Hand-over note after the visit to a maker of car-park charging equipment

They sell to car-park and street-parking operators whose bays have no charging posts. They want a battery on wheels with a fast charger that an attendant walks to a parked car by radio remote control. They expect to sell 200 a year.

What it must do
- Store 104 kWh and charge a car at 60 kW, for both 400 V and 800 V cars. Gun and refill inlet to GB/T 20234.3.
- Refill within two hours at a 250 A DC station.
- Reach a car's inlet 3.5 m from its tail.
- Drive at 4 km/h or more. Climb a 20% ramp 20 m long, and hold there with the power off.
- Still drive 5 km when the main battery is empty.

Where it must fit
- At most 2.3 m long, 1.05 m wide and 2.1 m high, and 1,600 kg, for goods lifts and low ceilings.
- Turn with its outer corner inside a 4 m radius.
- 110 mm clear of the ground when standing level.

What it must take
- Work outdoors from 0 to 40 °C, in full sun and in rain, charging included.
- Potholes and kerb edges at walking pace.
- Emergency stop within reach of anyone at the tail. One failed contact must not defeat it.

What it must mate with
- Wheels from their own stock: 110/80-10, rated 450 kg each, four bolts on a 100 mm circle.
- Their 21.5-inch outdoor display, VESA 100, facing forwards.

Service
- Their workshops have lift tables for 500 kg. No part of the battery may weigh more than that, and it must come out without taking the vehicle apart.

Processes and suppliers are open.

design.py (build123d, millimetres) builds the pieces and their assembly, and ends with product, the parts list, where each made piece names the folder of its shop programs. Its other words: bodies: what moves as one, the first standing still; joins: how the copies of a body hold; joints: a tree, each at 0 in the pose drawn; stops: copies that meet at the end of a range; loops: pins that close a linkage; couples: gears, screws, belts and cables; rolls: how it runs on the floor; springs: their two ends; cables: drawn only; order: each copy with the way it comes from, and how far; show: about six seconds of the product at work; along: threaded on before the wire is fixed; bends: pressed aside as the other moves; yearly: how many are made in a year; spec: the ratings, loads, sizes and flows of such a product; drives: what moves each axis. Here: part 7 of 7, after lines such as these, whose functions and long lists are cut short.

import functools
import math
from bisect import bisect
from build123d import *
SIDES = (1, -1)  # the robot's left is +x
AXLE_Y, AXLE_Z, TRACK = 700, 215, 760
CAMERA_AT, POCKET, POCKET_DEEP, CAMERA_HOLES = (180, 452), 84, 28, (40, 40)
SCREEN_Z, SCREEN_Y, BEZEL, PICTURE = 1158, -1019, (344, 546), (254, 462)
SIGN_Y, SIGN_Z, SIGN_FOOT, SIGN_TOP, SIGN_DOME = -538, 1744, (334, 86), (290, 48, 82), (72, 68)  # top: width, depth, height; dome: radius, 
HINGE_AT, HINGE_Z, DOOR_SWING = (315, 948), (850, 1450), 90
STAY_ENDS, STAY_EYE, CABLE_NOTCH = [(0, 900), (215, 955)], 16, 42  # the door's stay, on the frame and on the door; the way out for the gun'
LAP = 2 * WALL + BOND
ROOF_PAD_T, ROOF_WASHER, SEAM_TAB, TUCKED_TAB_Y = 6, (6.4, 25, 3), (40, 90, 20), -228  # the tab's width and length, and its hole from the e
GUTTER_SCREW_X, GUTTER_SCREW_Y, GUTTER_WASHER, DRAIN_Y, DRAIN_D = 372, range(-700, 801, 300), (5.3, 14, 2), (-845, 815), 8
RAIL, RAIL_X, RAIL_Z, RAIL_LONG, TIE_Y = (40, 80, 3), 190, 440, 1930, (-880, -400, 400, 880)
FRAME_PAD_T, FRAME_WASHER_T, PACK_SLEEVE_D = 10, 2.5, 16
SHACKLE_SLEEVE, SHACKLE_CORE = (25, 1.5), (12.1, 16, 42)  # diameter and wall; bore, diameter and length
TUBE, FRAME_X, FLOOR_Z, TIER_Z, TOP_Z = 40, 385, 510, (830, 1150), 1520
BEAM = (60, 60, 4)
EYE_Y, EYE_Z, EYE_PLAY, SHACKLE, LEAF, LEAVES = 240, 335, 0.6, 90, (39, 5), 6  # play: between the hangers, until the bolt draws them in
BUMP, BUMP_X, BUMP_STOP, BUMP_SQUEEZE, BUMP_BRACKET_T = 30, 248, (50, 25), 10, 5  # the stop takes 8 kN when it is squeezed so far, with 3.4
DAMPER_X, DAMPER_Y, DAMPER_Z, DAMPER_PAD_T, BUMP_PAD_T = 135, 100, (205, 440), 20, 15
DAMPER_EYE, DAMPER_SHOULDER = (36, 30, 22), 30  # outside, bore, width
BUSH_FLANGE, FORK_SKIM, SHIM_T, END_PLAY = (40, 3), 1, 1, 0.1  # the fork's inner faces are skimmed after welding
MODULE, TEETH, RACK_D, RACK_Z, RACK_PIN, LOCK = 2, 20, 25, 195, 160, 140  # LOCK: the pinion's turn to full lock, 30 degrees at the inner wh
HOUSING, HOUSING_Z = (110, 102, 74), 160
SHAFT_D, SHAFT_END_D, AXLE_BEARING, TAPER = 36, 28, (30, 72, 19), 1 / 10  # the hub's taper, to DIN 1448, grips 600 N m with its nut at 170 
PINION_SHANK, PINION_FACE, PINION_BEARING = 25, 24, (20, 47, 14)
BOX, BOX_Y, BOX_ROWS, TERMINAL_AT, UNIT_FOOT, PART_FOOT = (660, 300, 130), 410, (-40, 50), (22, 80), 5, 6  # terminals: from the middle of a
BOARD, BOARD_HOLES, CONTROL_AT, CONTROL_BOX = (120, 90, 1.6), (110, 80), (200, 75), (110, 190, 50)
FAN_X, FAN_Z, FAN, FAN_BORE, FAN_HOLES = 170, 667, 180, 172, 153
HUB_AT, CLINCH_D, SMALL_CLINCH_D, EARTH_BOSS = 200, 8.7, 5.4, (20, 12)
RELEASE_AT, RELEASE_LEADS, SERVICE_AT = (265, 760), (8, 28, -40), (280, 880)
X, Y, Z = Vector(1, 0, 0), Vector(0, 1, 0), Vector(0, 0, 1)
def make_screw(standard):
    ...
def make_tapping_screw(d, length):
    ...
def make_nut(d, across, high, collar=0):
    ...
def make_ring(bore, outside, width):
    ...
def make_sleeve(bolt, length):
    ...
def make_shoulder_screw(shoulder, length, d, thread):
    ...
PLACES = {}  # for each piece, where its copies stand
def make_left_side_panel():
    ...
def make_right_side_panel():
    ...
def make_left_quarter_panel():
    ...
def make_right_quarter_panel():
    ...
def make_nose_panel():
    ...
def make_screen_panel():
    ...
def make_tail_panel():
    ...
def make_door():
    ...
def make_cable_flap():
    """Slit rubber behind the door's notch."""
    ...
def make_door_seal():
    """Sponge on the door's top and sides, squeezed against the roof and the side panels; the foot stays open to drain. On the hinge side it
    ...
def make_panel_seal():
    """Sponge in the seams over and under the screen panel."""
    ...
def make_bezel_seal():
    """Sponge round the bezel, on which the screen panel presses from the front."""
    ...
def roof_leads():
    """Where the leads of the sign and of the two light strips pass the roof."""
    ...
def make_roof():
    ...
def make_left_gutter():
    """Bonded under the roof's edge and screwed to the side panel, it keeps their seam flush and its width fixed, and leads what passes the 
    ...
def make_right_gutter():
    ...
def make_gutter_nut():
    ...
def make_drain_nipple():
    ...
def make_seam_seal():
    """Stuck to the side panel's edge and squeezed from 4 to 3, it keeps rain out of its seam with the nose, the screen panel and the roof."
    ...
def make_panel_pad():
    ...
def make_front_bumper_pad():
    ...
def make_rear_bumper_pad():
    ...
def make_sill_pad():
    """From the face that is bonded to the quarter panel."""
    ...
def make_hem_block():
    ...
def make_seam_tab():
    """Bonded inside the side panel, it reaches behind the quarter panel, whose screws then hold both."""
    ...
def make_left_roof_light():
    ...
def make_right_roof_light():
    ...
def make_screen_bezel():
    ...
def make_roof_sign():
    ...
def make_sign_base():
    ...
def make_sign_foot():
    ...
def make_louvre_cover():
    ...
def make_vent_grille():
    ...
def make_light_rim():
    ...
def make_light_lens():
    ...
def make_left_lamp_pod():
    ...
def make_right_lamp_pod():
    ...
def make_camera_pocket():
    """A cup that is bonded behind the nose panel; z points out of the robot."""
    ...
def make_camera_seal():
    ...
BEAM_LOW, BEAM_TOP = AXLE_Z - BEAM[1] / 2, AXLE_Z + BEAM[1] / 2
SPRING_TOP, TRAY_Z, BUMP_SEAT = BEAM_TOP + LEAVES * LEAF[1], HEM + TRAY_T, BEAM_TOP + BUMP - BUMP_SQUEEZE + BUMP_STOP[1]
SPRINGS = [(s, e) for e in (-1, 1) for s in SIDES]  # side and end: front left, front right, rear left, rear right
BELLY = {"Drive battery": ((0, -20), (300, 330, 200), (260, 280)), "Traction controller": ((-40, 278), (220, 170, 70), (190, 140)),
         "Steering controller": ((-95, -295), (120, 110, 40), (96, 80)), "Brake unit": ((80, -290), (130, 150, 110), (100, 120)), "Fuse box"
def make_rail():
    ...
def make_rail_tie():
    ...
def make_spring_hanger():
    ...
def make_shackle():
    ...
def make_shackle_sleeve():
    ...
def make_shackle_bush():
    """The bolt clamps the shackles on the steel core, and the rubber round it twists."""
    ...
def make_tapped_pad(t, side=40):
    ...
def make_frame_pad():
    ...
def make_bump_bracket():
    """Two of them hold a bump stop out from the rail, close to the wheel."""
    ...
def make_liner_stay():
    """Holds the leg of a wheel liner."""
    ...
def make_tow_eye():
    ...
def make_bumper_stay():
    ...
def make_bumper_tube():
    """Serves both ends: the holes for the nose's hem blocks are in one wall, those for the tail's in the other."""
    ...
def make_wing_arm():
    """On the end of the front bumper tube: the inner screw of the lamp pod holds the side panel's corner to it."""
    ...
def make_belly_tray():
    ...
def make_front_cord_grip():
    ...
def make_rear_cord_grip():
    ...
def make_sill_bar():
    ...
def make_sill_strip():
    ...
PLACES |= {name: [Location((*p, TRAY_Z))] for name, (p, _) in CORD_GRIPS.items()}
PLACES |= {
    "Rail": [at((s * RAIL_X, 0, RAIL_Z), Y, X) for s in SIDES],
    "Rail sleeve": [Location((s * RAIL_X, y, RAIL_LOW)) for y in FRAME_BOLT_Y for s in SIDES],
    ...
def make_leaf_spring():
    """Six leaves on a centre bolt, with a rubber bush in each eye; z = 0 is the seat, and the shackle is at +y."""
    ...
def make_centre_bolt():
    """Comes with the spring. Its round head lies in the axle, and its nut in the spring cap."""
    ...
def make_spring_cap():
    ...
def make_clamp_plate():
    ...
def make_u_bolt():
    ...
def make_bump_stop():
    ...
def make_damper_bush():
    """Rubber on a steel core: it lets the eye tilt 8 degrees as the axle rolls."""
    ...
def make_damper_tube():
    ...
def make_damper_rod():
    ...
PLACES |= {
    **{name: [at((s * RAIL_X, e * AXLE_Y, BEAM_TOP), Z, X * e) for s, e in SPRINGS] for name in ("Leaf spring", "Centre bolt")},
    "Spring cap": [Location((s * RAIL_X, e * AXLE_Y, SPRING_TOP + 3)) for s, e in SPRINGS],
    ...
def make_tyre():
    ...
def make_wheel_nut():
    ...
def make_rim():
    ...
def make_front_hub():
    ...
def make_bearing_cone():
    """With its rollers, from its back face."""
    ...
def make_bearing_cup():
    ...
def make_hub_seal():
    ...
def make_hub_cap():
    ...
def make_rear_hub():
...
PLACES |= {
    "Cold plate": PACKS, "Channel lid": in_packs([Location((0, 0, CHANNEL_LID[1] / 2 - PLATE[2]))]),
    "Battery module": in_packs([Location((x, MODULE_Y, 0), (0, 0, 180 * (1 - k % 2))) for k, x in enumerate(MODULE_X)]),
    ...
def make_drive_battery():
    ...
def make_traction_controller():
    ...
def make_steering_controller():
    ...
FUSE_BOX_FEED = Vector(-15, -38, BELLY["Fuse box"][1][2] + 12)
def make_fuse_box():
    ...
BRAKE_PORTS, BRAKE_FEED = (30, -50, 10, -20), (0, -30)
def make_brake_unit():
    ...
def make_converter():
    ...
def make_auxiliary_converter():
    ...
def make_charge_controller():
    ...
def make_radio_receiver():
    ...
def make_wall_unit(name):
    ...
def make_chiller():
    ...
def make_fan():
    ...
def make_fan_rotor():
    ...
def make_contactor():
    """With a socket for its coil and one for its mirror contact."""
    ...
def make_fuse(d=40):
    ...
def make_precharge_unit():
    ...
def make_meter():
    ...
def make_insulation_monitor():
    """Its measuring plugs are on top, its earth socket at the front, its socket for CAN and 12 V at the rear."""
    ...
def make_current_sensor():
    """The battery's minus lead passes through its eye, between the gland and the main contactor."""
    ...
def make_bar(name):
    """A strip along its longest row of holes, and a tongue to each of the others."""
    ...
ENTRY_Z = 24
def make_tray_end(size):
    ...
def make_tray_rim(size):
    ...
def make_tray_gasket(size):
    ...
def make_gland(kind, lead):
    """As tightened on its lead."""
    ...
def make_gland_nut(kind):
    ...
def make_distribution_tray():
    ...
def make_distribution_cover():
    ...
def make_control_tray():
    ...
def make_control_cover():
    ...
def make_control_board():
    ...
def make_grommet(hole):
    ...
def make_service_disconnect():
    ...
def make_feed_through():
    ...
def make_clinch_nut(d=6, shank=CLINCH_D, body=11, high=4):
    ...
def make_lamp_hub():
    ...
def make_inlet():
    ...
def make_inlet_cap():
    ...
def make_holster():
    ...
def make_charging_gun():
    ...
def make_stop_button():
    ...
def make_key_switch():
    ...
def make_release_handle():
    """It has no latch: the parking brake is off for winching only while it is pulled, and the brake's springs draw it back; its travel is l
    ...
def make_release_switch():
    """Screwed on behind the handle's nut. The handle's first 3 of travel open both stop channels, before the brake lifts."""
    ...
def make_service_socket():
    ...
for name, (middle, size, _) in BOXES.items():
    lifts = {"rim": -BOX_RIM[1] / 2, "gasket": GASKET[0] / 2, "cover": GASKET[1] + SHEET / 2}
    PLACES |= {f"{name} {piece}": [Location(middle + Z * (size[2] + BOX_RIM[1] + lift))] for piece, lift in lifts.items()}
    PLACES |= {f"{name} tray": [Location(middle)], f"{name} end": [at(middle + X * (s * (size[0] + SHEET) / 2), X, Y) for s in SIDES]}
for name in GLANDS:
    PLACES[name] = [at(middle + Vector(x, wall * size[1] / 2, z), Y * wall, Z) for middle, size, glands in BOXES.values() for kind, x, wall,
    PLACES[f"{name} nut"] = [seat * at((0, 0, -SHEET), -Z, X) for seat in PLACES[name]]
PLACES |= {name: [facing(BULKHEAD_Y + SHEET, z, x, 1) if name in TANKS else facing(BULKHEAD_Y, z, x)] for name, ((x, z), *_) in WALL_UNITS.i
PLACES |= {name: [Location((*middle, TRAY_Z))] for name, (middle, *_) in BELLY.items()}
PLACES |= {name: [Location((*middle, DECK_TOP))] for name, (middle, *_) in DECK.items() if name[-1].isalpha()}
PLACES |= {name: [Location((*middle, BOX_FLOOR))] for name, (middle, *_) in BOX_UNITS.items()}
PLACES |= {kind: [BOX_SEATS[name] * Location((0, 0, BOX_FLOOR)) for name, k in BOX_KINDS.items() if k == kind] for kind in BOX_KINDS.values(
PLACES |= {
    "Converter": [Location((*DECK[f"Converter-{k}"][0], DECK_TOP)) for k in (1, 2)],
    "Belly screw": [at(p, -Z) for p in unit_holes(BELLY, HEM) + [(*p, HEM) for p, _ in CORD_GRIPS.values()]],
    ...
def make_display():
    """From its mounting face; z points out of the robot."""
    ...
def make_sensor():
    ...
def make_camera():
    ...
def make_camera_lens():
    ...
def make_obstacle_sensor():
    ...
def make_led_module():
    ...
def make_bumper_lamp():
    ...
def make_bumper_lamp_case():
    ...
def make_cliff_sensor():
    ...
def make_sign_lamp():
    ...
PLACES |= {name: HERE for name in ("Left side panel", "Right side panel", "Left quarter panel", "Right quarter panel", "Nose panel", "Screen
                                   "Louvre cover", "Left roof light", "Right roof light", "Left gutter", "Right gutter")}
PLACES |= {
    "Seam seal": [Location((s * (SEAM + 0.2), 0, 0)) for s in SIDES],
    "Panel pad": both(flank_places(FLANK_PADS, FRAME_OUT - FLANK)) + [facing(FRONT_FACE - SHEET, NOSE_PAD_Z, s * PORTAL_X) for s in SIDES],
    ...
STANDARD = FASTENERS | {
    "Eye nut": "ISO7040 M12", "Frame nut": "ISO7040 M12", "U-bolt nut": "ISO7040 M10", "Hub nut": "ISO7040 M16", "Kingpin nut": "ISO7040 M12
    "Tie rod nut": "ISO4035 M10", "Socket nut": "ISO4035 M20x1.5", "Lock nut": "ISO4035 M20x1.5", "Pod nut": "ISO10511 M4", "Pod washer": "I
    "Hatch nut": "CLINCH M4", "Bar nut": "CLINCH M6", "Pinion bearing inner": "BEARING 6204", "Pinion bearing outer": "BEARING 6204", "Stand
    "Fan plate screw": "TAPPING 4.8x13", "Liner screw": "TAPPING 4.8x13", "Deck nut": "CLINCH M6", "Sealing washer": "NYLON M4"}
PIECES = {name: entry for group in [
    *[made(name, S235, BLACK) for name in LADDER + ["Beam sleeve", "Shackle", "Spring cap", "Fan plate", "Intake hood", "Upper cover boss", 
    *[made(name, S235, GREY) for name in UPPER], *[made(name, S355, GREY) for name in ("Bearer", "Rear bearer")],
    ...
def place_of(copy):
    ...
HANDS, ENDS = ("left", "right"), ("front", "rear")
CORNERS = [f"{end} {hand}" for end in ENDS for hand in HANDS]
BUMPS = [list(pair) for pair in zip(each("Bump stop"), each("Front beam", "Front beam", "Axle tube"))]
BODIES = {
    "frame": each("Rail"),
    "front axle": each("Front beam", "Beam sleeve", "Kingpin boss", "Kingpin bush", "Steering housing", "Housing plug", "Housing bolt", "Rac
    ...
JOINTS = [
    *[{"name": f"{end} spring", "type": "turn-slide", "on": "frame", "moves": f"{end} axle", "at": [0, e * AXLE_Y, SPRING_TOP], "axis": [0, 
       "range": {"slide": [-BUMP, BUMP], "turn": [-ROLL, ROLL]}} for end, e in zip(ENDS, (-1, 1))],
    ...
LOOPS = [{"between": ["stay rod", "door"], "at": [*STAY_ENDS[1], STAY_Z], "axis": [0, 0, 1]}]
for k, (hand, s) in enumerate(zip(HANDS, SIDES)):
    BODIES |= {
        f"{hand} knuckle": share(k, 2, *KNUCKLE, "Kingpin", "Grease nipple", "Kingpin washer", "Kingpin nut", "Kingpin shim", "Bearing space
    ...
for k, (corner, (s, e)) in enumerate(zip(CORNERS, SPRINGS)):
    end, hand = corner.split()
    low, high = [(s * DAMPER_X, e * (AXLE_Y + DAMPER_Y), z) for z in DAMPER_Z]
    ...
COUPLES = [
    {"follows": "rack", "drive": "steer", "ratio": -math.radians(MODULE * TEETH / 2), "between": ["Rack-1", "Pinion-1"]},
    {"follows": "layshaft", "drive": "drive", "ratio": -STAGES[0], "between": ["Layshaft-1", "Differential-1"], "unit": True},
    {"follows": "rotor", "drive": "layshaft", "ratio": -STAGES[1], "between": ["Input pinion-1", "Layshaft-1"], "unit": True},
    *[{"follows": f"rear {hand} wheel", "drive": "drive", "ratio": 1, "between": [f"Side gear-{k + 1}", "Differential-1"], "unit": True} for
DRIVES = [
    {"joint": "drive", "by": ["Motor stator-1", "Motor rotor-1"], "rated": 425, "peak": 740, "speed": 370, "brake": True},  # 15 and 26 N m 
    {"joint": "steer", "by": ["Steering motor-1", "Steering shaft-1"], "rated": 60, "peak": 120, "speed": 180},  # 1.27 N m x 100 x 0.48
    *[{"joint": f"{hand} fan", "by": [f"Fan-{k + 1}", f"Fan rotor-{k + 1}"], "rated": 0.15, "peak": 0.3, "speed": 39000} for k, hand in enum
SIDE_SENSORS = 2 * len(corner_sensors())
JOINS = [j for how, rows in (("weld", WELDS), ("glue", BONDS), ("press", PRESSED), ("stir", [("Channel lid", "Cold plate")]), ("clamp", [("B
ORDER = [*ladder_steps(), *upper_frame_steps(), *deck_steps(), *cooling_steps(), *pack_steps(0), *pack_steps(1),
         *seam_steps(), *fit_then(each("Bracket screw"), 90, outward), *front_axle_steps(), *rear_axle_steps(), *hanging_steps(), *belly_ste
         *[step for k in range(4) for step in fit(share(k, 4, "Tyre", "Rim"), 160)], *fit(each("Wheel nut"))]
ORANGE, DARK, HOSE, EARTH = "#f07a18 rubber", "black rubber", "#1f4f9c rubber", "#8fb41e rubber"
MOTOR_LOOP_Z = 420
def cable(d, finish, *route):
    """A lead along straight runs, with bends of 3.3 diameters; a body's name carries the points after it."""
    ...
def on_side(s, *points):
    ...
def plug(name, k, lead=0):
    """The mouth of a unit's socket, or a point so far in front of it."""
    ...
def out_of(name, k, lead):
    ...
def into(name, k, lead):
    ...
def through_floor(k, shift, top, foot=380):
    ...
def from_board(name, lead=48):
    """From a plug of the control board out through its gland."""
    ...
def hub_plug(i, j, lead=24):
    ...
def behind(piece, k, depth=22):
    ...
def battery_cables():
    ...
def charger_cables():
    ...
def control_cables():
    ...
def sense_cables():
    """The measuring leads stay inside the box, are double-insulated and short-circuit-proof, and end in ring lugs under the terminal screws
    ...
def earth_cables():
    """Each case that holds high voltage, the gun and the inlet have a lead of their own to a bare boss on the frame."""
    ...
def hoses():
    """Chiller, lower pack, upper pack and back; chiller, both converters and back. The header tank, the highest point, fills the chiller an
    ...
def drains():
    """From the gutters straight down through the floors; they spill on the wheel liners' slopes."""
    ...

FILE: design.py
def chassis_cables():
    motor = [(MOTOR * Location(p)).position for p in ((8, 78, -66), (-50, 0, -147), (-26, 0, -169), (0, 78, -148))]  # terminal box, parking brake, encoder, hand release
    steering = [PINION_AT + Z * HOUSING_TOP + p for p in (Vector(0, -150, 96), Vector(0, 34, 91))]
    brake_top, phases = Vector(*BELLY["Brake unit"][0], TRAY_Z + 122), out_of("Traction controller", 1, 61)
    leads = [
        cable(14, DARK, *out_of("Auxiliary converter", 2, 48), (-352, -35, 1235), (-352, 625, 1235), (-388, 680, 1235), (-388, 680, 610), *through_floor(0, -6, 610), (115, 400, 368), *into("Fuse box", 2, 53)),
        cable(6, DARK, *out_of("Standby converter", 0, 450), *through_floor(0, 9, 630, 425), (20, 380, 368), *into("Drive battery", 4, 40)),
        cable(6, DARK, *out_of("Vehicle supply", 0, 22), (250, 690, 1368), (240, 690, 680), *through_floor(1, -10, 640), (112, 430, 384), (150, 380, 376), *into("Fuse box", 3, 33)),
        cable(8, DARK, behind("Service socket", 0, 44), behind("Service socket", 0, 85), (300, 672, 700), *[Vector(p) + Y * 10 for p in through_floor(1, 0, 620)], (130, 425, 380), (175, 385, 368), *into("Fuse box", 4, 38)),
        cable(7, DARK, *from_board("chassis", 68), (338, 238, DECK_TOP + ENTRY_Z), (338, 624, DECK_TOP + ENTRY_Z), (338, 630, 600), *through_floor(1, 9, 600), (100, 380, 380), (100, 440, 300), (45, 440, 210), plug("Traction controller", 4)),
        cable(5, DARK, behind("Release handle", 0, 44), behind("Release handle", 0, 100), *through_floor(1, 0, 680, 420), (-60, 600, 350), "rear axle", motor[3] + X * 30, motor[3]),
        cable(8, DARK, *out_of("Brake reservoir", 0, 70), *through_floor(2, 0, 590, 460), (-80, 450, 394), (brake_top.X, brake_top.Y + BRAKE_FEED[1], 392), brake_top + BRAKE_FEED),
        cable(18, DARK, *out_of("Drive battery", 0, 278), *into("Traction controller", 0, 60)),
        cable(18, DARK, *out_of("Drive battery", 1, 80), place_of("Fuse box-1").from_local_coords(FUSE_BOX_FEED)),
        cable(9, DARK, *out_of("Fuse box", 0, 80), (165, -202, 310), (-135, -202, 310), (-135, -409, 310), *into("Steering controller", 0, 47)),
        cable(9, DARK, *out_of("Fuse box", 1, 80), (190, -409, 235), *into("Brake unit", 0, 32)),
        cable(6, DARK, *out_of("Traction controller", 4, 22), (80, 397, 260), (80, 300, 345), plug("Drive battery", 2)),
        *[cable(6, DARK, *out_of("Drive battery", 3, 150), (x, -400, 300), *into(name, k, lead)) for x, name, k, lead in ((-60, "Steering controller", 3, 38), (40, "Brake unit", 1, 23))],
        # the motor's lead stands in an arch between the rails, which rolls as the axle rises and falls
        cable(18, DARK, *phases, (phases[1].X, phases[1].Y, MOTOR_LOOP_Z), (motor[0].X, motor[0].Y, MOTOR_LOOP_Z), "rear axle", motor[0]),
        *[cable(6, DARK, *out_of("Traction controller", k, 66), (-20 - 10 * k, 452, 150 + 8 * k), "rear axle", (p.X, 465, 200), p - Y * 22, p) for k, p in zip((2, 3), motor[1:])],
        cable(9, DARK, *out_of("Steering controller", 1, 70), (-90, -460, 380), "front axle", (-40, -700, 385), steering[0] + Z * 45, steering[0]),
        cable(6, DARK, *out_of("Steering controller", 2, 80), (-60, -470, 325), "front axle", steering[1] + Y * 40, steering[1])]
    for k, (s, e) in enumerate(SPRINGS):
        union, port = (PLACES["Caliper"][k] * Location((84, 0, -18))).position, brake_top + Vector(BRAKE_PORTS[k], 45)
        leads.append(cable(6, DARK, port, (port.X, port.Y, 385), (s * 130, e * 560, 385), (s * 155, e * 755, 388), (s * 230, e * 770, 385), f"{ENDS[k // 2]} axle", (s * 258, union.Y, 320),
                           f"{HANDS[k]} knuckle" if e < 0 else "rear axle", union - X * s * 50, union))
    return leads


def signal_cables():
    over_fans = [(40, -915, 1000), (40, -975, 965), (40, -973, 490)]
    release = [place_of("Release switch-1").from_local_coords(*on_side(s, RELEASE_LEADS)) for s in SIDES]
    leads = [cable(7, DARK, *out_of("Auxiliary converter", 3, 101), *from_board("supply", 68)[::-1]),
             cable(7, DARK, *out_of("Charge controller", 6, 81), *from_board("charger")[::-1]),
             cable(7, DARK, *from_board("radio"), *into("Radio receiver", 0, 61)),
             # four cores: both channels pass through the release switch, one button and then the other
             cable(7, DARK, *from_board("stop", 58), (338, 228, DECK_TOP + 34), (338, 636, DECK_TOP + 34), (338, 642, release[1].Z), release[1] - Y * 40, release[1]),
             cable(7, DARK, release[0], release[0] - Y * 24, (release[0].X, 698, 630), (60, 700, 594), (8, 720, 594), (8, 800, 594), behind("Stop button", 0, 90), behind("Stop button", 0, 44)),
             cable(7, DARK, *[behind("Stop button", k, depth) for k, depth in ((0, 44), (0, 125), (1, 125), (1, 44))]),
             cable(7, DARK, *hub_plug(-1, 0, 26), (0, FRONT_FACE + 62, SCREEN_Z), (0, FRONT_FACE + 9, SCREEN_Z)),
             cable(3, DARK, *hub_plug(-1, 1), (100, -850, 1560), (0, SIGN_Y, 1660), (0, SIGN_Y, SIGN_Z)),
             cable(4, DARK, *on_side(-1, *hub_plug(-1, 1)), (-60, -905, 1556), (-30, -975, 1552), behind("Brow sensor", 0)),
             cable(3, DARK, *hub_plug(0, -1, 14), *over_fans, (130, -969, CAMERA_AT[1]), (CAMERA_AT[0], -969, CAMERA_AT[1]), behind("Camera", 0, 0)),
             cable(3, DARK, *on_side(-1, *hub_plug(-1, 0, 14), *over_fans, (20, -995, 440)), behind("Obstacle sensor", 0, 16), behind("Obstacle sensor", 0, 0))]
    for k, s in enumerate(SIDES):
        corner, recess_, chin_, top, middle, low, nose, tail = [behind("Sensor", n) for n in range(0, SIDE_SENSORS + 4, 2)]
        leads += [cable(4, DARK, *on_side(s, *route)) for route in (
            [*hub_plug(1, 0, 26), (360, -903, SCREEN_Z), corner], [corner, (345, -938, 1110), (345, -938, 470), recess_], [recess_, (345, -940, 420), (345, -945, 230), chin_],
            [chin_, (250, -1000, 235), (250, -1000, 320), nose], [corner, (360, -880, 1250), (360, -880, 1570), (400, -600, 1570), top], [top, (414, 60, 1560), (414, 440, 900), middle],
            [middle, (414, 300, 850), (414, -400, 560), low], [middle, (414, 540, 840), (414, 790, 610), (345, 860, 600), (345, 940, 590), tail],
            [*hub_plug(1, -1), (300, -860, 1000), (350, -830, 780), behind("LED module", 0, 5) + Z * 90],
            *[[*hub_plug(0, -1, 20 + 6 * n), (338 + 14 * n, -912, 1000), (338 + 14 * n, -946, 900), (338 + 14 * n, -950, behind(piece, 0).Z + 40), behind(piece, 0, 24), behind(piece, 0, 0)]
              for n, piece in enumerate(("Bumper lamp", "Cliff sensor"))],
            [*hub_plug(1, 1, 70), (215, -860, 1570), (210, -520, 1660), *[(roof_leads()[1] * Location((0, 0, z))).position for z in (-30, 0)]], [*hub_plug(-1, -1, 20), (FAN_X, -909, 1030), (*HOOD_GROMMETS[0], 980), (*HOOD_GROMMETS[0], FAN_Z + FAN / 2)])]
        start, (x, y) = out_of("Auxiliary converter", 6, 33), HOOD_GROMMETS[0]
        leads.append(cable(6, DARK, *start, (start[1].X, start[1].Y, 1400), *on_side(s, (135, -880, 1400), (135, -880, 1030), (x - 6, y, 985), (x - 6, y, FAN_Z + FAN / 2))))
        leads.append(cable(7, DARK, *from_board("hubs"), (CONTROL_AT[0], -68, 1420), (s * HUB_AT, -860, 1420), *on_side(s, *hub_plug(0, 1, 69)[::-1])))
    return leads


# Rails. 333 V, 314 Ah, isolated from the frame: two packs in series through the fused service disconnect, the 300 A fuse and two main contactors with precharge;
#   from the plus bar, 95 A to each converter behind a 125 A fuse, and 9 A to the auxiliary converter and 6 A to the chiller behind a 16 A fuse each.
#   The inlet has a contactor in each pole, so its pins are dead until a station is plugged in.
#   All of the battery's current, 205 A out or 250 A in, passes the current sensor: the battery master counts charge by it, and opens the main contactors above 260 A.
# 200 to 1000 V, 200 A: the converters, through the 250 A fuse, the meter and a contactor in each pole, to the gun.
# The insulation monitor measures both poles of the battery and both of the output against the frame, the output before each session; a fault ends charging.
#   It also reads the voltage on both sides of every contactor; with their mirror contacts this shows a welded one, and then no other may close.
# 48 V, 60 Ah drive battery, 150 A fuse: on 25 mm2, 110 A peak to the traction controller (motor, encoder, parking brake), and the fuse box beside it. From there:
#   55 A of charge at 54 V from the auxiliary converter (70 A fuse, 16 mm2), 17 A to the steering controller (motor, encoder; 25 A, 4 mm2), 15 A to the brake unit (20 A, 4 mm2),
#   4 A to the vehicle supply (5 A, 0.75 mm2), and the service socket behind the door, for a workshop's charger (20 A, 2.5 mm2).
#   1.5 A from the battery's standby output to the standby converter (3 A, 0.75 mm2); 2.7 A from the auxiliary converter's 48 V output to each fan (7.5 A, 0.75 mm2).
# 12 V, 5 A standby, which neither the key nor a stop button cuts: the charge controller's battery master, and from it the cell monitors, the fire suppressor and the modem.
#   Every 12 hours (18 Ah at most), and when a station is plugged in, the battery master wakes the 12 V below as the key would, closes the main contactors and refills
#   the drive battery in 20 minutes; the drives stay locked without the key. If a stop button is left pressed, that battery cuts the standby and keeps 20% to start on.
# 12 V, 10 A isolated, from the vehicle supply to A+ and A- of the gun: the charge controller switches it on to wake the car.
# 12 V, 15 A, made from the 48 V on the key or the wake-up line, so the robot starts with its contactors open; 11 A at most: the control board, and from it the radio,
#   the charge controller's contactor coils, meter, insulation monitor, current sensor, holster switch and interlocks, and the two lamp hubs (display, fans' speed, lamps, camera, sensors).
# The stop has two channels, each through one contact of the release switch and of both buttons to a force-guided relay on the board, which the processor checks before it lets them pull in.
#   Channel 1 feeds the coils of the plus contactors and the first safe torque off input of both drives, channel 2 the minus contactors and the second; either drops the parking brake.
# The dark leads have two cores or more; crimped lugs, tees and the ties that hold leads to the frames aren't drawn, and the gun's 5 m hang in fewer turns
CABLES = battery_cables() + charger_cables() + control_cables() + sense_cables() + earth_cables() + hoses() + drains() + chassis_cables() + signal_cables()


def copies(name, piece):
    return [place * piece for place in PLACES[name]]


if __name__ == "__main__":
    assembly = Compound(children=[
        *copies("Front cord grip", make_front_cord_grip()),  # Front cord grip
        *copies("Rear cord grip", make_rear_cord_grip()),  # Rear cord grip
        *copies("Rail", make_rail()),  # Rail
        *copies("Rail sleeve", make_sleeve(12, RAIL[1])),  # Rail sleeve
        *copies("Shackle sleeve", make_shackle_sleeve()),  # Shackle sleeve
        *copies("Shackle bush", make_shackle_bush()),  # Shackle bush
        *copies("Shackle core", make_ring(*SHACKLE_CORE)),  # Shackle core
        *copies("Rail tie", make_rail_tie()),  # Rail tie
        *copies("Spring hanger", make_spring_hanger()),  # Spring hanger
        *copies("Shackle", make_shackle()),  # Shackle
        *copies("Damper pad", make_tapped_pad(DAMPER_PAD_T)),  # Damper pad
        *copies("Bump pad", make_tapped_pad(BUMP_PAD_T, BUMP_STOP[0])),  # Bump pad
        *copies("Bump bracket", make_bump_bracket()),  # Bump bracket
        *copies("Liner stay", make_liner_stay()),  # Liner stay
        *copies("Frame pad", make_frame_pad()),  # Frame pad
        *copies("Bumper stay", make_bumper_stay()),  # Bumper stay
        *copies("Wing arm", make_wing_arm()),  # Wing arm
        *copies("Tow eye", make_tow_eye()),  # Tow eye
        *copies("Bumper tube", make_bumper_tube()),  # Bumper tube
        *copies("Tray pad", make_tapped_pad(DAMPER_PAD_T)),  # Tray pad
        *copies("Belly tray", make_belly_tray()),  # Belly tray
        *copies("Tray bolt", make_screw(STANDARD["Tray bolt"])),  # Tray bolt
        *copies("Sill bar", make_sill_bar()),  # Sill bar
        *copies("Sill strip", make_sill_strip()),  # Sill strip
        *copies("Sill screw", make_screw(STANDARD["Sill screw"])),  # Sill screw
        *copies("Leaf spring", make_leaf_spring()),  # Leaf spring
        *copies("Centre bolt", make_centre_bolt()),  # Centre bolt
        *copies("Spring cap", make_spring_cap()),  # Spring cap
        *copies("Clamp plate", make_clamp_plate()),  # Clamp plate
        *copies("U-bolt", make_u_bolt()),  # U-bolt
        *copies("U-bolt nut", make_nut(10, 16, 8.4, 3)),  # U-bolt nut
        *copies("Eye bolt", make_screw(STANDARD["Eye bolt"])),  # Eye bolt
        *copies("Eye nut", make_nut(12, 18, 10.8, 3.6)),  # Eye nut
        *copies("Bump stop", make_bump_stop()),  # Bump stop
        *copies("Damper tube", make_damper_tube()),  # Damper tube
        *copies("Damper rod", make_damper_rod()),  # Damper rod
        *copies("Damper bush", make_damper_bush()),  # Damper bush
        *copies("Damper screw", make_shoulder_screw(12, DAMPER_SHOULDER, 10, 16)),  # Damper screw
        *copies("Tyre", make_tyre()),  # Tyre
        *copies("Rim", make_rim()),  # Rim
        *copies("Front hub", make_front_hub()),  # Front hub
        *copies("Rear hub", make_rear_hub()),  # Rear hub
        *copies("Brake disc", make_brake_disc()),  # Brake disc
        *copies("Disc screw", make_screw(STANDARD["Disc screw"])),  # Disc screw
        *copies("Wheel stud", make_wheel_stud()),  # Wheel stud
        *copies("Wheel nut", make_wheel_nut()),  # Wheel nut
        *copies("Caliper", make_caliper()),  # Caliper
        *copies("Caliper bolt", make_screw(STANDARD["Caliper bolt"])),  # Caliper bolt
        *copies("Hub washer", make_hub_washer()),  # Hub washer
        *copies("Hub nut", make_nut(16, 24, 14.8, 4.8)),  # Hub nut
        *copies("Hub cap", make_hub_cap()),  # Hub cap
        *copies("Hub seal", make_hub_seal()),  # Hub seal
        *copies("Wheel bearing inner", make_bearing_cone()),  # Wheel bearing inner
        *copies("Wheel bearing outer", make_bearing_cup()),  # Wheel bearing outer
        *copies("Axle bearing inner", make_ring(AXLE_BEARING[0], 44.6, AXLE_BEARING[2])),  # Axle bearing inner
        *copies("Axle bearing outer", make_ring(44.8, *AXLE_BEARING[1:])),  # Axle bearing outer
        *copies("Front beam", make_front_beam()),  # Front beam
        *copies("Beam sleeve", make_sleeve(8, BEAM[0])),  # Beam sleeve
        *copies("Kingpin boss", make_kingpin_boss()),  # Kingpin boss
        *copies("Kingpin bush", make_kingpin_bush()),  # Kingpin bush
        *copies("Kingpin", make_kingpin()),  # Kingpin
        *copies("Kingpin shim", make_ring(20.1, BUSH_FLANGE[0], SHIM_T)),  # Kingpin shim
        *copies("Kingpin washer", make_ring(13, 24, 2.5)),  # Kingpin washer
        *copies("Kingpin nut", make_nut(12, 18, 10.8, 3.6)),  # Kingpin nut
        *copies("Grease nipple", make_grease_nipple()),  # Grease nipple
        *copies("Knuckle web", make_knuckle_web()),  # Knuckle web
        *copies("Stub axle", make_stub_axle()),  # Stub axle
        *copies("Bearing spacer", make_bearing_spacer()),  # Bearing spacer
        *copies("Knuckle lug", make_knuckle_lug()),  # Knuckle lug
        *copies("Steering arm", make_steering_arm()),  # Steering arm
        *copies("Steering housing", make_steering_housing()),  # Steering housing
        *copies("Housing plug", make_housing_plug()),  # Housing plug
        *copies("Housing bolt", make_screw(STANDARD["Housing bolt"])),  # Housing bolt
        *copies("Rack bush", make_rack_bush()),  # Rack bush
        *copies("Bellows", make_bellows()),  # Bellows
        *copies("Bellows clip", make_bellows_clip()),  # Bellows clip
        *copies("Rack", make_rack()),  # Rack
        *copies("Pinion", make_pinion()),  # Pinion
        *copies("Pinion bearing inner", make_ring(PINION_BEARING[0], 28.6, PINION_BEARING[2])),  # Pinion bearing inner
        *copies("Pinion bearing outer", make_ring(29.2, *PINION_BEARING[1:])),  # Pinion bearing outer
        *copies("Steering motor", make_steering_motor()),  # Steering motor
        *copies("Steering shaft", make_steering_shaft()),  # Steering shaft
        *copies("Steering motor screw", make_screw(STANDARD["Steering motor screw"])),  # Steering motor screw
        *copies("Rod end", make_rod_end()),  # Rod end
        *copies("Rod end ball", make_rod_end_ball()),  # Rod end ball
        *copies("Tie rod nut", make_nut(10, 16, 5)),  # Tie rod nut
        *copies("Rod end bolt", make_screw(STANDARD["Rod end bolt"])),  # Rod end bolt
        *copies("Tie rod", make_tie_rod()),  # Tie rod
        *copies("Axle tube", make_axle_tube()),  # Axle tube
        *copies("Axle flange", make_axle_flange()),  # Axle flange
        *copies("Axle bolt", make_screw(STANDARD["Axle bolt"])),  # Axle bolt
        *copies("Bearing housing", make_bearing_housing()),  # Bearing housing
        *copies("Bearing retainer", make_bearing_retainer()),  # Bearing retainer
        *copies("Retainer screw", make_screw(STANDARD["Retainer screw"])),  # Retainer screw
        *copies("Half shaft", make_half_shaft()),  # Half shaft
        *copies("Thrust collar", make_thrust_collar()),  # Thrust collar
        *copies("Key", make_key()),  # Key
        *copies("Reducer case", make_reducer_case()),  # Reducer case
        *copies("Differential", make_differential()),  # Differential
        *copies("Side gear", make_side_gear()),  # Side gear
        *copies("Layshaft", make_layshaft()),  # Layshaft
        *copies("Input pinion", make_input_pinion()),  # Input pinion
        *copies("Motor stator", make_motor_stator()),  # Motor stator
        *copies("Motor rotor", make_motor_rotor()),  # Motor rotor
        *copies("Parking brake", make_parking_brake()),  # Parking brake
        *copies("Motor encoder", make_motor_encoder()),  # Motor encoder
        *copies("Motor bolt", make_screw(STANDARD["Motor bolt"])),  # Motor bolt
        *copies("Floor tube", make_floor_tube()),  # Floor tube
        *copies("Top tube", make_top_tube()),  # Top tube
        *copies("Post", make_post()),  # Post
        *copies("Front post", make_front_post()),  # Front post
        *copies("Rack tube", make_rack_tube()),  # Rack tube
        *copies("Deck tube", make_deck_tube()),  # Deck tube
        *copies("Bearer sleeve", make_sleeve(12, TUBE)),  # Bearer sleeve
        *copies("Pack sleeve", make_pack_sleeve()),  # Pack sleeve
        *copies("Bearer", make_bearer()),  # Bearer
        *copies("Hook tube", make_hook_tube()),  # Hook tube
        *copies("Cross tube", make_cross_tube()),  # Cross tube
        *copies("Pack runner", make_pack_runner()),  # Pack runner
        *copies("Deck bearer", make_cross_tube()),  # Deck bearer
        *copies("Pack stop", make_pack_stop()),  # Pack stop
        *copies("Duct plate", make_duct_plate()),  # Duct plate
        *copies("Long duct wall", make_duct_wall("Long duct wall")),  # Long duct wall
        *copies("Short duct wall", make_duct_wall("Short duct wall")),  # Short duct wall
        *copies("Chiller seal", make_duct_seal(0)),  # Chiller seal
        *copies("Vent seal", make_duct_seal(1)),  # Vent seal
        *copies("Intake hood", make_intake_hood()),  # Intake hood
        *copies("Hood seal", make_hood_seal()),  # Hood seal
        *copies("Foot seal", make_foot_seal()),  # Foot seal
        *copies("Louvre seal", make_louvre_seal()),  # Louvre seal
        *copies("Portal tube", make_portal_tube()),  # Portal tube
        *copies("Rear bearer", make_rear_bearer()),  # Rear bearer
        *copies("Portal stub", make_portal_stub()),  # Portal stub
        *copies("Flank boss", make_flank_boss()),  # Flank boss
        *copies("Seam boss", make_flank_boss(LAP)),  # Seam boss
        *copies("Corner boss", make_corner_boss()),  # Corner boss
        *copies("Seam bracket", make_seam_bracket()),  # Seam bracket
        *copies("Bracket screw", make_screw(STANDARD["Bracket screw"])),  # Bracket screw
        *copies("Front boss", make_front_boss()),  # Front boss
        *copies("Tail boss", make_tail_boss()),  # Tail boss
        *copies("Button tube", make_button_tube()),  # Button tube
        *copies("Earth boss", make_earth_boss()),  # Earth boss
        *copies("Earth screw", make_screw(STANDARD["Earth screw"])),  # Earth screw
        *copies("Upper cover boss", make_upper_cover_boss()),  # Upper cover boss
        *copies("Lower cover boss", make_lower_cover_boss()),  # Lower cover boss
        *copies("Front roof post", make_front_roof_post()),  # Front roof post
        *copies("Middle roof post", make_middle_roof_post()),  # Middle roof post
        *copies("Rear roof post", make_rear_roof_post()),  # Rear roof post
        *copies("Roof pad", make_roof_pad()),  # Roof pad
        *copies("Roof cushion", make_roof_cushion()),  # Roof cushion
        *copies("Front floor", make_front_floor()),  # Front floor
        *copies("Rear floor", make_rear_floor()),  # Rear floor
        *copies("Top deck", make_top_deck()),  # Top deck
        *copies("Bulkhead", make_bulkhead()),  # Bulkhead
        *copies("Cable hook", make_cable_hook()),  # Cable hook
        *copies("Screen carrier", make_screen_carrier()),  # Screen carrier
        *copies("Inlet plate", make_inlet_plate()),  # Inlet plate
        *copies("Fan plate", make_fan_plate()),  # Fan plate
        *copies("Fan plate screw", make_tapping_screw(4.8, 13)),  # Fan plate screw
        *copies("Wheel liner", make_wheel_liner()),  # Wheel liner
        *copies("Liner screw", make_tapping_screw(4.8, 13)),  # Liner screw
        *copies("Frame bolt", make_screw(STANDARD["Frame bolt"])),  # Frame bolt
        *copies("Frame nut", make_nut(12, 18, 10.8, 3.6)),  # Frame nut
        *copies("Frame washer", make_ring(13, 24, FRAME_WASHER_T)),  # Frame washer
        *copies("Stay tube", make_stay_tube()),  # Stay tube

        *copies("Stay rod", make_stay_rod()),  # Stay rod
        *copies("Stay boss", make_stay_boss()),  # Stay boss
        *copies("Stay pin", make_shoulder_screw(10, STAY_EYE, 8, 13)),  # Stay pin
        *copies("Hinge lug", make_hinge_lug()),  # Hinge lug
        *copies("Hinge pin", make_shoulder_screw(10, 16, 8, 13)),  # Hinge pin
        *copies("Door stop", make_door_stop()),  # Door stop
        *copies("Door buffer", make_door_buffer()),  # Door buffer
        *copies("Door rib", make_door_rib()),  # Door rib
        *copies("Door stile", make_door_stile()),  # Door stile
        *copies("Door washer", make_ring(6.4, 18, 1.6)),  # Door washer
        *copies("Door screw", make_screw(STANDARD["Door screw"])),  # Door screw
        *copies("Stile screw", make_screw(STANDARD["Stile screw"])),  # Stile screw
        *copies("Lock keeper", make_lock_keeper()),  # Lock keeper
        *copies("Lock barrel", make_lock_barrel()),  # Lock barrel
        *copies("Lock core", make_lock_core()),  # Lock core
        *copies("Lock plate", make_lock_plate()),  # Lock plate
        *copies("Lock nut", make_nut(20, 30, 10)),  # Lock nut
        *copies("Lock cam", make_lock_cam()),  # Lock cam
        *copies("Lock screw", make_screw(STANDARD["Lock screw"])),  # Lock screw
        *copies("Cold plate", make_cold_plate()),  # Cold plate
        *copies("Channel lid", make_channel_lid()),  # Channel lid
        *copies("Insulating film", make_insulating_film()),  # Insulating film
        *copies("Gap filler", make_gap_filler()),  # Gap filler
        *copies("Battery module", make_battery_module()),  # Battery module
        *copies("Module screw", make_screw(STANDARD["Module screw"])),  # Module screw
        *copies("Module link", make_module_link()),  # Module link
        *copies("Pole screw", make_terminal_screw(8, 16)),  # Pole screw
        *copies("Pack gasket", make_pack_gasket()),  # Pack gasket
        *copies("Pack lid", make_pack_lid()),  # Pack lid
        *copies("Lid rim", make_lid_rim()),  # Lid rim
        *copies("Pole link", make_pole_link()),  # Pole link
        *copies("Hatch nut", make_clinch_nut(4, SMALL_CLINCH_D, 7.9, 2)),  # Hatch nut
        *copies("Hatch gasket", make_hatch_gasket()),  # Hatch gasket
        *copies("Hatch cover", make_hatch_cover()),  # Hatch cover
        *copies("Hatch screw", make_screw(STANDARD["Hatch screw"])),  # Hatch screw
        *copies("Front lid end", make_front_lid_end()),  # Front lid end
        *copies("Rear lid end", make_rear_lid_end()),  # Rear lid end
        *copies("Lid screw", make_screw(STANDARD["Lid screw"])),  # Lid screw
        *copies("Pack socket", make_pack_socket()),  # Pack socket
        *copies("Minus socket", make_pack_socket(120)),  # Minus socket
        *copies("Signal socket", make_signal_socket()),  # Signal socket
        *copies("Socket nut", make_nut(20, 30, 10)),  # Socket nut
        *copies("Pack vent", make_pack_vent()),  # Pack vent
        *copies("Gasket spacer", make_ring(10.5, 20, 2)),  # Gasket spacer
        *copies("Cell monitor", make_cell_monitor()),  # Cell monitor
        *copies("Sealing washer", make_ring(4.3, 9, 0.8)),  # Sealing washer
        *copies("Monitor screw", make_screw(STANDARD["Monitor screw"])),  # Monitor screw
        *copies("Hose barb", make_hose_barb()),  # Hose barb
        *copies("Pack bolt", make_screw(STANDARD["Pack bolt"])),  # Pack bolt
        *copies("Drive battery", make_drive_battery()),  # Drive battery
        *copies("Traction controller", make_traction_controller()),  # Traction controller
        *copies("Steering controller", make_steering_controller()),  # Steering controller
        *copies("Brake unit", make_brake_unit()),  # Brake unit
        *copies("Fuse box", make_fuse_box()),  # Fuse box
        *copies("Auxiliary converter", make_auxiliary_converter()),  # Auxiliary converter
        *copies("Charge controller", make_charge_controller()),  # Charge controller
        *copies("Radio receiver", make_radio_receiver()),  # Radio receiver
        *copies("Fire suppressor", make_wall_unit("Fire suppressor")),  # Fire suppressor
        *copies("Standby converter", make_wall_unit("Standby converter")),  # Standby converter
        *copies("Vehicle supply", make_wall_unit("Vehicle supply")),  # Vehicle supply
        *copies("Header tank", make_wall_unit("Header tank")),  # Header tank
        *copies("Brake reservoir", make_wall_unit("Brake reservoir")),  # Brake reservoir
        *copies("Wall screw", make_screw(STANDARD["Wall screw"])),  # Wall screw
        *copies("Release handle", make_release_handle()),  # Release handle
        *copies("Release switch", make_release_switch()),  # Release switch
        *copies("Service socket", make_service_socket()),  # Service socket
        *copies("Fuse", make_fuse()),  # Fuse
        *copies("Converter fuse", make_fuse(30)),  # Converter fuse
        *copies("Branch fuse", make_fuse(14)),  # Branch fuse
        *copies("Output fuse", make_fuse(38)),  # Output fuse
        *copies("Contactor", make_contactor()),  # Contactor
        *copies("Precharge unit", make_precharge_unit()),  # Precharge unit
        *copies("Meter", make_meter()),  # Meter
        *copies("Insulation monitor", make_insulation_monitor()),  # Insulation monitor
        *copies("Current sensor", make_current_sensor()),  # Current sensor
        *copies("Converter", make_converter()),  # Converter
        *copies("Belly screw", make_screw(STANDARD["Belly screw"])),  # Belly screw
        *copies("Deck screw", make_screw(STANDARD["Deck screw"])),  # Deck screw
        *copies("Box screw", make_screw(STANDARD["Box screw"])),  # Box screw
        *copies("Deck nut", make_clinch_nut()),  # Deck nut
        *copies("Chiller", make_chiller()),  # Chiller
        *copies("Chiller screw", make_screw(STANDARD["Chiller screw"])),  # Chiller screw
        *copies("Fan", make_fan()),  # Fan
        *copies("Fan rotor", make_fan_rotor()),  # Fan rotor
        *copies("Fan screw", make_screw(STANDARD["Fan screw"])),  # Fan screw
        *copies("Distribution tray", make_distribution_tray()),  # Distribution tray
        *copies("Distribution end", make_tray_end(BOX)),  # Distribution end
        *copies("Distribution rim", make_tray_rim(BOX)),  # Distribution rim
        *copies("Distribution gasket", make_tray_gasket(BOX)),  # Distribution gasket
        *copies("Distribution cover", make_distribution_cover()),  # Distribution cover
        *copies("Box link", make_box_link()),  # Box link
        *copies("Battery bar", make_bar("Battery bar")),  # Battery bar
        *copies("Plus bar", make_bar("Plus bar")),  # Plus bar
        *copies("Minus bar", make_bar("Minus bar")),  # Minus bar
        *copies("Output bar", make_bar("Output bar")),  # Output bar
        *copies("Bar nut", make_clinch_nut()),  # Bar nut
        *copies("Lug screw", make_terminal_screw(6, 16)),  # Lug screw
        *copies("Terminal screw", make_terminal_screw(8, 16)),  # Terminal screw
        *copies("Cover screw", make_screw(STANDARD["Cover screw"])),  # Cover screw
        *copies("Control tray", make_control_tray()),  # Control tray
        *copies("Control end", make_tray_end(CONTROL_BOX)),  # Control end
        *copies("Control rim", make_tray_rim(CONTROL_BOX)),  # Control rim
        *copies("Control gasket", make_tray_gasket(CONTROL_BOX)),  # Control gasket
        *copies("Control cover", make_control_cover()),  # Control cover
        *copies("Control board", make_control_board()),  # Control board
        *copies("Standoff", make_ring(3, 4.2, 10)),  # Standoff
        *copies("Board screw", make_screw(STANDARD["Board screw"])),  # Board screw
        *copies("Grommet", make_grommet(40)),  # Grommet
        *copies("Small grommet", make_grommet(26)),  # Small grommet
        *copies("Large gland", make_gland("Large gland", 16)),  # Large gland
        *copies("Large gland nut", make_gland_nut("Large gland")),  # Large gland nut
        *copies("Gland", make_gland("Gland", 12)),  # Gland
        *copies("Gland nut", make_gland_nut("Gland")),  # Gland nut
        *copies("Small gland", make_gland("Small gland", 7)),  # Small gland
        *copies("Small gland nut", make_gland_nut("Small gland")),  # Small gland nut
        *copies("Holster", make_holster()),  # Holster
        *copies("Service disconnect", make_service_disconnect()),  # Service disconnect
        *copies("Feed-through", make_feed_through()),  # Feed-through
        *copies("Inlet", make_inlet()),  # Inlet
        *copies("Charging gun", make_charging_gun()),  # Charging gun
        *copies("Socket screw", make_screw(STANDARD["Socket screw"])),  # Socket screw
        *copies("Clinch nut", make_clinch_nut()),  # Clinch nut
        *copies("Lamp hub", make_lamp_hub()),  # Lamp hub
        *copies("Hub screw", make_screw(STANDARD["Hub screw"])),  # Hub screw
        *copies("Stop button", make_stop_button()),  # Stop button
        *copies("Key switch", make_key_switch()),  # Key switch
        *copies("Inlet cap", make_inlet_cap()),  # Inlet cap
        *copies("Button nut", make_nut(22, 28, 6)),  # Button nut
        *copies("Left side panel", make_left_side_panel()),  # Left side panel
        *copies("Right side panel", make_right_side_panel()),  # Right side panel
        *copies("Left quarter panel", make_left_quarter_panel()),  # Left quarter panel
        *copies("Right quarter panel", make_right_quarter_panel()),  # Right quarter panel
        *copies("Nose panel", make_nose_panel()),  # Nose panel
        *copies("Screen panel", make_screen_panel()),  # Screen panel
        *copies("Tail panel", make_tail_panel()),  # Tail panel
        *copies("Door", make_door()),  # Door
        *copies("Roof", make_roof()),  # Roof
        *copies("Left gutter", make_left_gutter()),  # Left gutter
        *copies("Right gutter", make_right_gutter()),  # Right gutter
        *copies("Gutter nut", make_gutter_nut()),  # Gutter nut
        *copies("Gutter washer", make_ring(*GUTTER_WASHER)),  # Gutter washer
        *copies("Gutter screw", make_screw(STANDARD["Gutter screw"])),  # Gutter screw
        *copies("Drain nipple", make_drain_nipple()),  # Drain nipple
        *copies("Louvre cover", make_louvre_cover()),  # Louvre cover
        *copies("Left roof light", make_left_roof_light()),  # Left roof light
        *copies("Right roof light", make_right_roof_light()),  # Right roof light
        *copies("Seam seal", make_seam_seal()),  # Seam seal
        *copies("Panel pad", make_panel_pad()),  # Panel pad
        *copies("Front bumper pad", make_front_bumper_pad()),  # Front bumper pad
        *copies("Rear bumper pad", make_rear_bumper_pad()),  # Rear bumper pad
        *copies("Sill pad", make_sill_pad()),  # Sill pad
        *copies("Sill pad screw", make_screw(STANDARD["Sill pad screw"])),  # Sill pad screw
        *copies("Hem block", make_hem_block()),  # Hem block
        *copies("Hem screw", make_screw(STANDARD["Hem screw"])),  # Hem screw
        *copies("Seam tab", make_seam_tab()),  # Seam tab
        *copies("Roof washer", make_ring(*ROOF_WASHER)),  # Roof washer
        *copies("Roof screw", make_screw(STANDARD["Roof screw"])),  # Roof screw
        *copies("Panel seal", make_panel_seal()),  # Panel seal
        *copies("Bezel seal", make_bezel_seal()),  # Bezel seal
        *copies("Door seal", make_door_seal()),  # Door seal
        *copies("Cable flap", make_cable_flap()),  # Cable flap
        *copies("Flank washer", make_ring(6.4, 18, 1.6)),  # Flank washer
        *copies("Flank screw", make_screw(STANDARD["Flank screw"])),  # Flank screw
        *copies("Panel washer", make_ring(6.4, 18, 1.6)),  # Panel washer
        *copies("Panel screw", make_screw(STANDARD["Panel screw"])),  # Panel screw
        *copies("Screen bezel", make_screen_bezel()),  # Screen bezel
        *copies("Display", make_display()),  # Display
        *copies("Display screw", make_screw(STANDARD["Display screw"])),  # Display screw
        *copies("Vent grille", make_vent_grille()),  # Vent grille
        *copies("Vent frame", make_vent_frame()),  # Vent frame
        *copies("Vent back", make_vent_back()),  # Vent back
        *copies("Light rim", make_light_rim()),  # Light rim
        *copies("Light lens", make_light_lens()),  # Light lens
        *copies("LED module", make_led_module()),  # LED module
        *copies("Left lamp pod", make_left_lamp_pod()),  # Left lamp pod
        *copies("Right lamp pod", make_right_lamp_pod()),  # Right lamp pod
        *copies("Pod screw", make_screw(STANDARD["Pod screw"])),  # Pod screw
        *copies("Bumper lamp", make_bumper_lamp()),  # Bumper lamp
        *copies("Bumper lamp case", make_bumper_lamp_case()),  # Bumper lamp case
        *copies("Cliff sensor", make_cliff_sensor()),  # Cliff sensor
        *copies("Sensor", make_sensor()),  # Sensor
        *copies("Brow sensor", make_sensor()),  # Brow sensor
        *copies("Camera pocket", make_camera_pocket()),  # Camera pocket
        *copies("Camera seal", make_camera_seal()),  # Camera seal
        *copies("Camera", make_camera()),  # Camera
        *copies("Camera lens", make_camera_lens()),  # Camera lens
        *copies("Camera screw", make_screw(STANDARD["Camera screw"])),  # Camera screw
        *copies("Pod washer", make_ring(4.3, 9, 0.8)),  # Pod washer
        *copies("Pod nut", make_nut(4, 7, 3.2, 1.8)),  # Pod nut
        *copies("Obstacle sensor", make_obstacle_sensor()),  # Obstacle sensor
        *copies("Roof sign", make_roof_sign()),  # Roof sign
        *copies("Sign foot", make_sign_foot()),  # Sign foot
        *copies("Sign base", make_sign_base()),  # Sign base
        *copies("Sign lamp", make_sign_lamp()),  # Sign lamp
    ])

product = {
    "name": "Mobile charging robot", "yearly": 200, "pieces": PIECES, "bodies": BODIES, "joins": JOINS, "joints": JOINTS, "loops": LOOPS, "couples": COUPLES, "drives": DRIVES,
    "stops": [{"joint": "door", "at": 0, "between": ["Door rib-1", "Door buffer-1"]}, {"joint": "door", "at": DOOR_SWING, "between": ["Door rib-1", "Door stop-1"]},
              {"joint": "gun", "at": 0, "between": ["Charging gun-1", "Holster-1"]},
              *[{"joint": f"{end} spring.slide", "at": BUMP, "between": pair} for end, pair in zip(ENDS, BUMPS[::2])]],
    "springs": [{"copy": f"Leaf spring-{k + 1}", "from": ["frame", [s * RAIL_X, e * (AXLE_Y - EYE_Y), EYE_Z]], "to": [f"{ENDS[k // 2]} axle", [s * RAIL_X, e * AXLE_Y, BEAM_TOP]]} for k, (s, e) in enumerate(SPRINGS)]
    + [{"copy": f"Bellows-{k + 1}", "from": ["front axle", [s * (HOUSING[0] / 2 + 2), RACK_Y, RACK_Z]], "to": ["rack", [s * (HOUSING[0] / 2 + 2 + BELLOWS_LONG), RACK_Y, RACK_Z]]} for k, s in enumerate(SIDES)],
    "bends": [["Bellows-1", "Rod end-1"], ["Bellows-2", "Rod end-3"], ["Door seal-1", "Left side panel-1"], *BUMPS],
    "rolls": {"along": [0, -1, 0], "wheels": [[f"{corner} wheel", f"Tyre-{k + 1}"] for k, corner in enumerate(CORNERS)], "driven_by": "rear left wheel"},
    "cables": CABLES, "order": ORDER,
    "show": [{"light": True, "move": {"drive": 300, "steer": LOCK, "left fan": 720, "right fan": 720}, "seconds": 1.5}, {"move": {"drive": 600, "steer": -LOCK}, "seconds": 1.5},
             {"move": {"drive": 720, "steer": 0}, "seconds": 1}, {"move": {"lock": 90}, "seconds": 0.5}, {"move": {"door": 90}, "seconds": 1}, {"move": {"gun": 160}, "seconds": 1}],
    "spec": {"grams": 1400000,
             "size": [2075, 950, 1885], "volts": 333, "watts": 60000, "mates": [["Front hub-1", "PCD 100"], ["Rear hub-1", "PCD 100"], ["Screen carrier-1", "VESA 100"]],
             "work": [{"drive": "steer", "by": "motor", "out": "rack", "travel": 97, "newtons": 2300, "rated": 60000}],
             "flows": [{"of": "water and glycol", "bar": 2, "bore": 4, **{end: list((pack * Location((*p, 30))).position) for end, p in zip(("in", "out"), PORTS)}} for pack in PACKS]}}
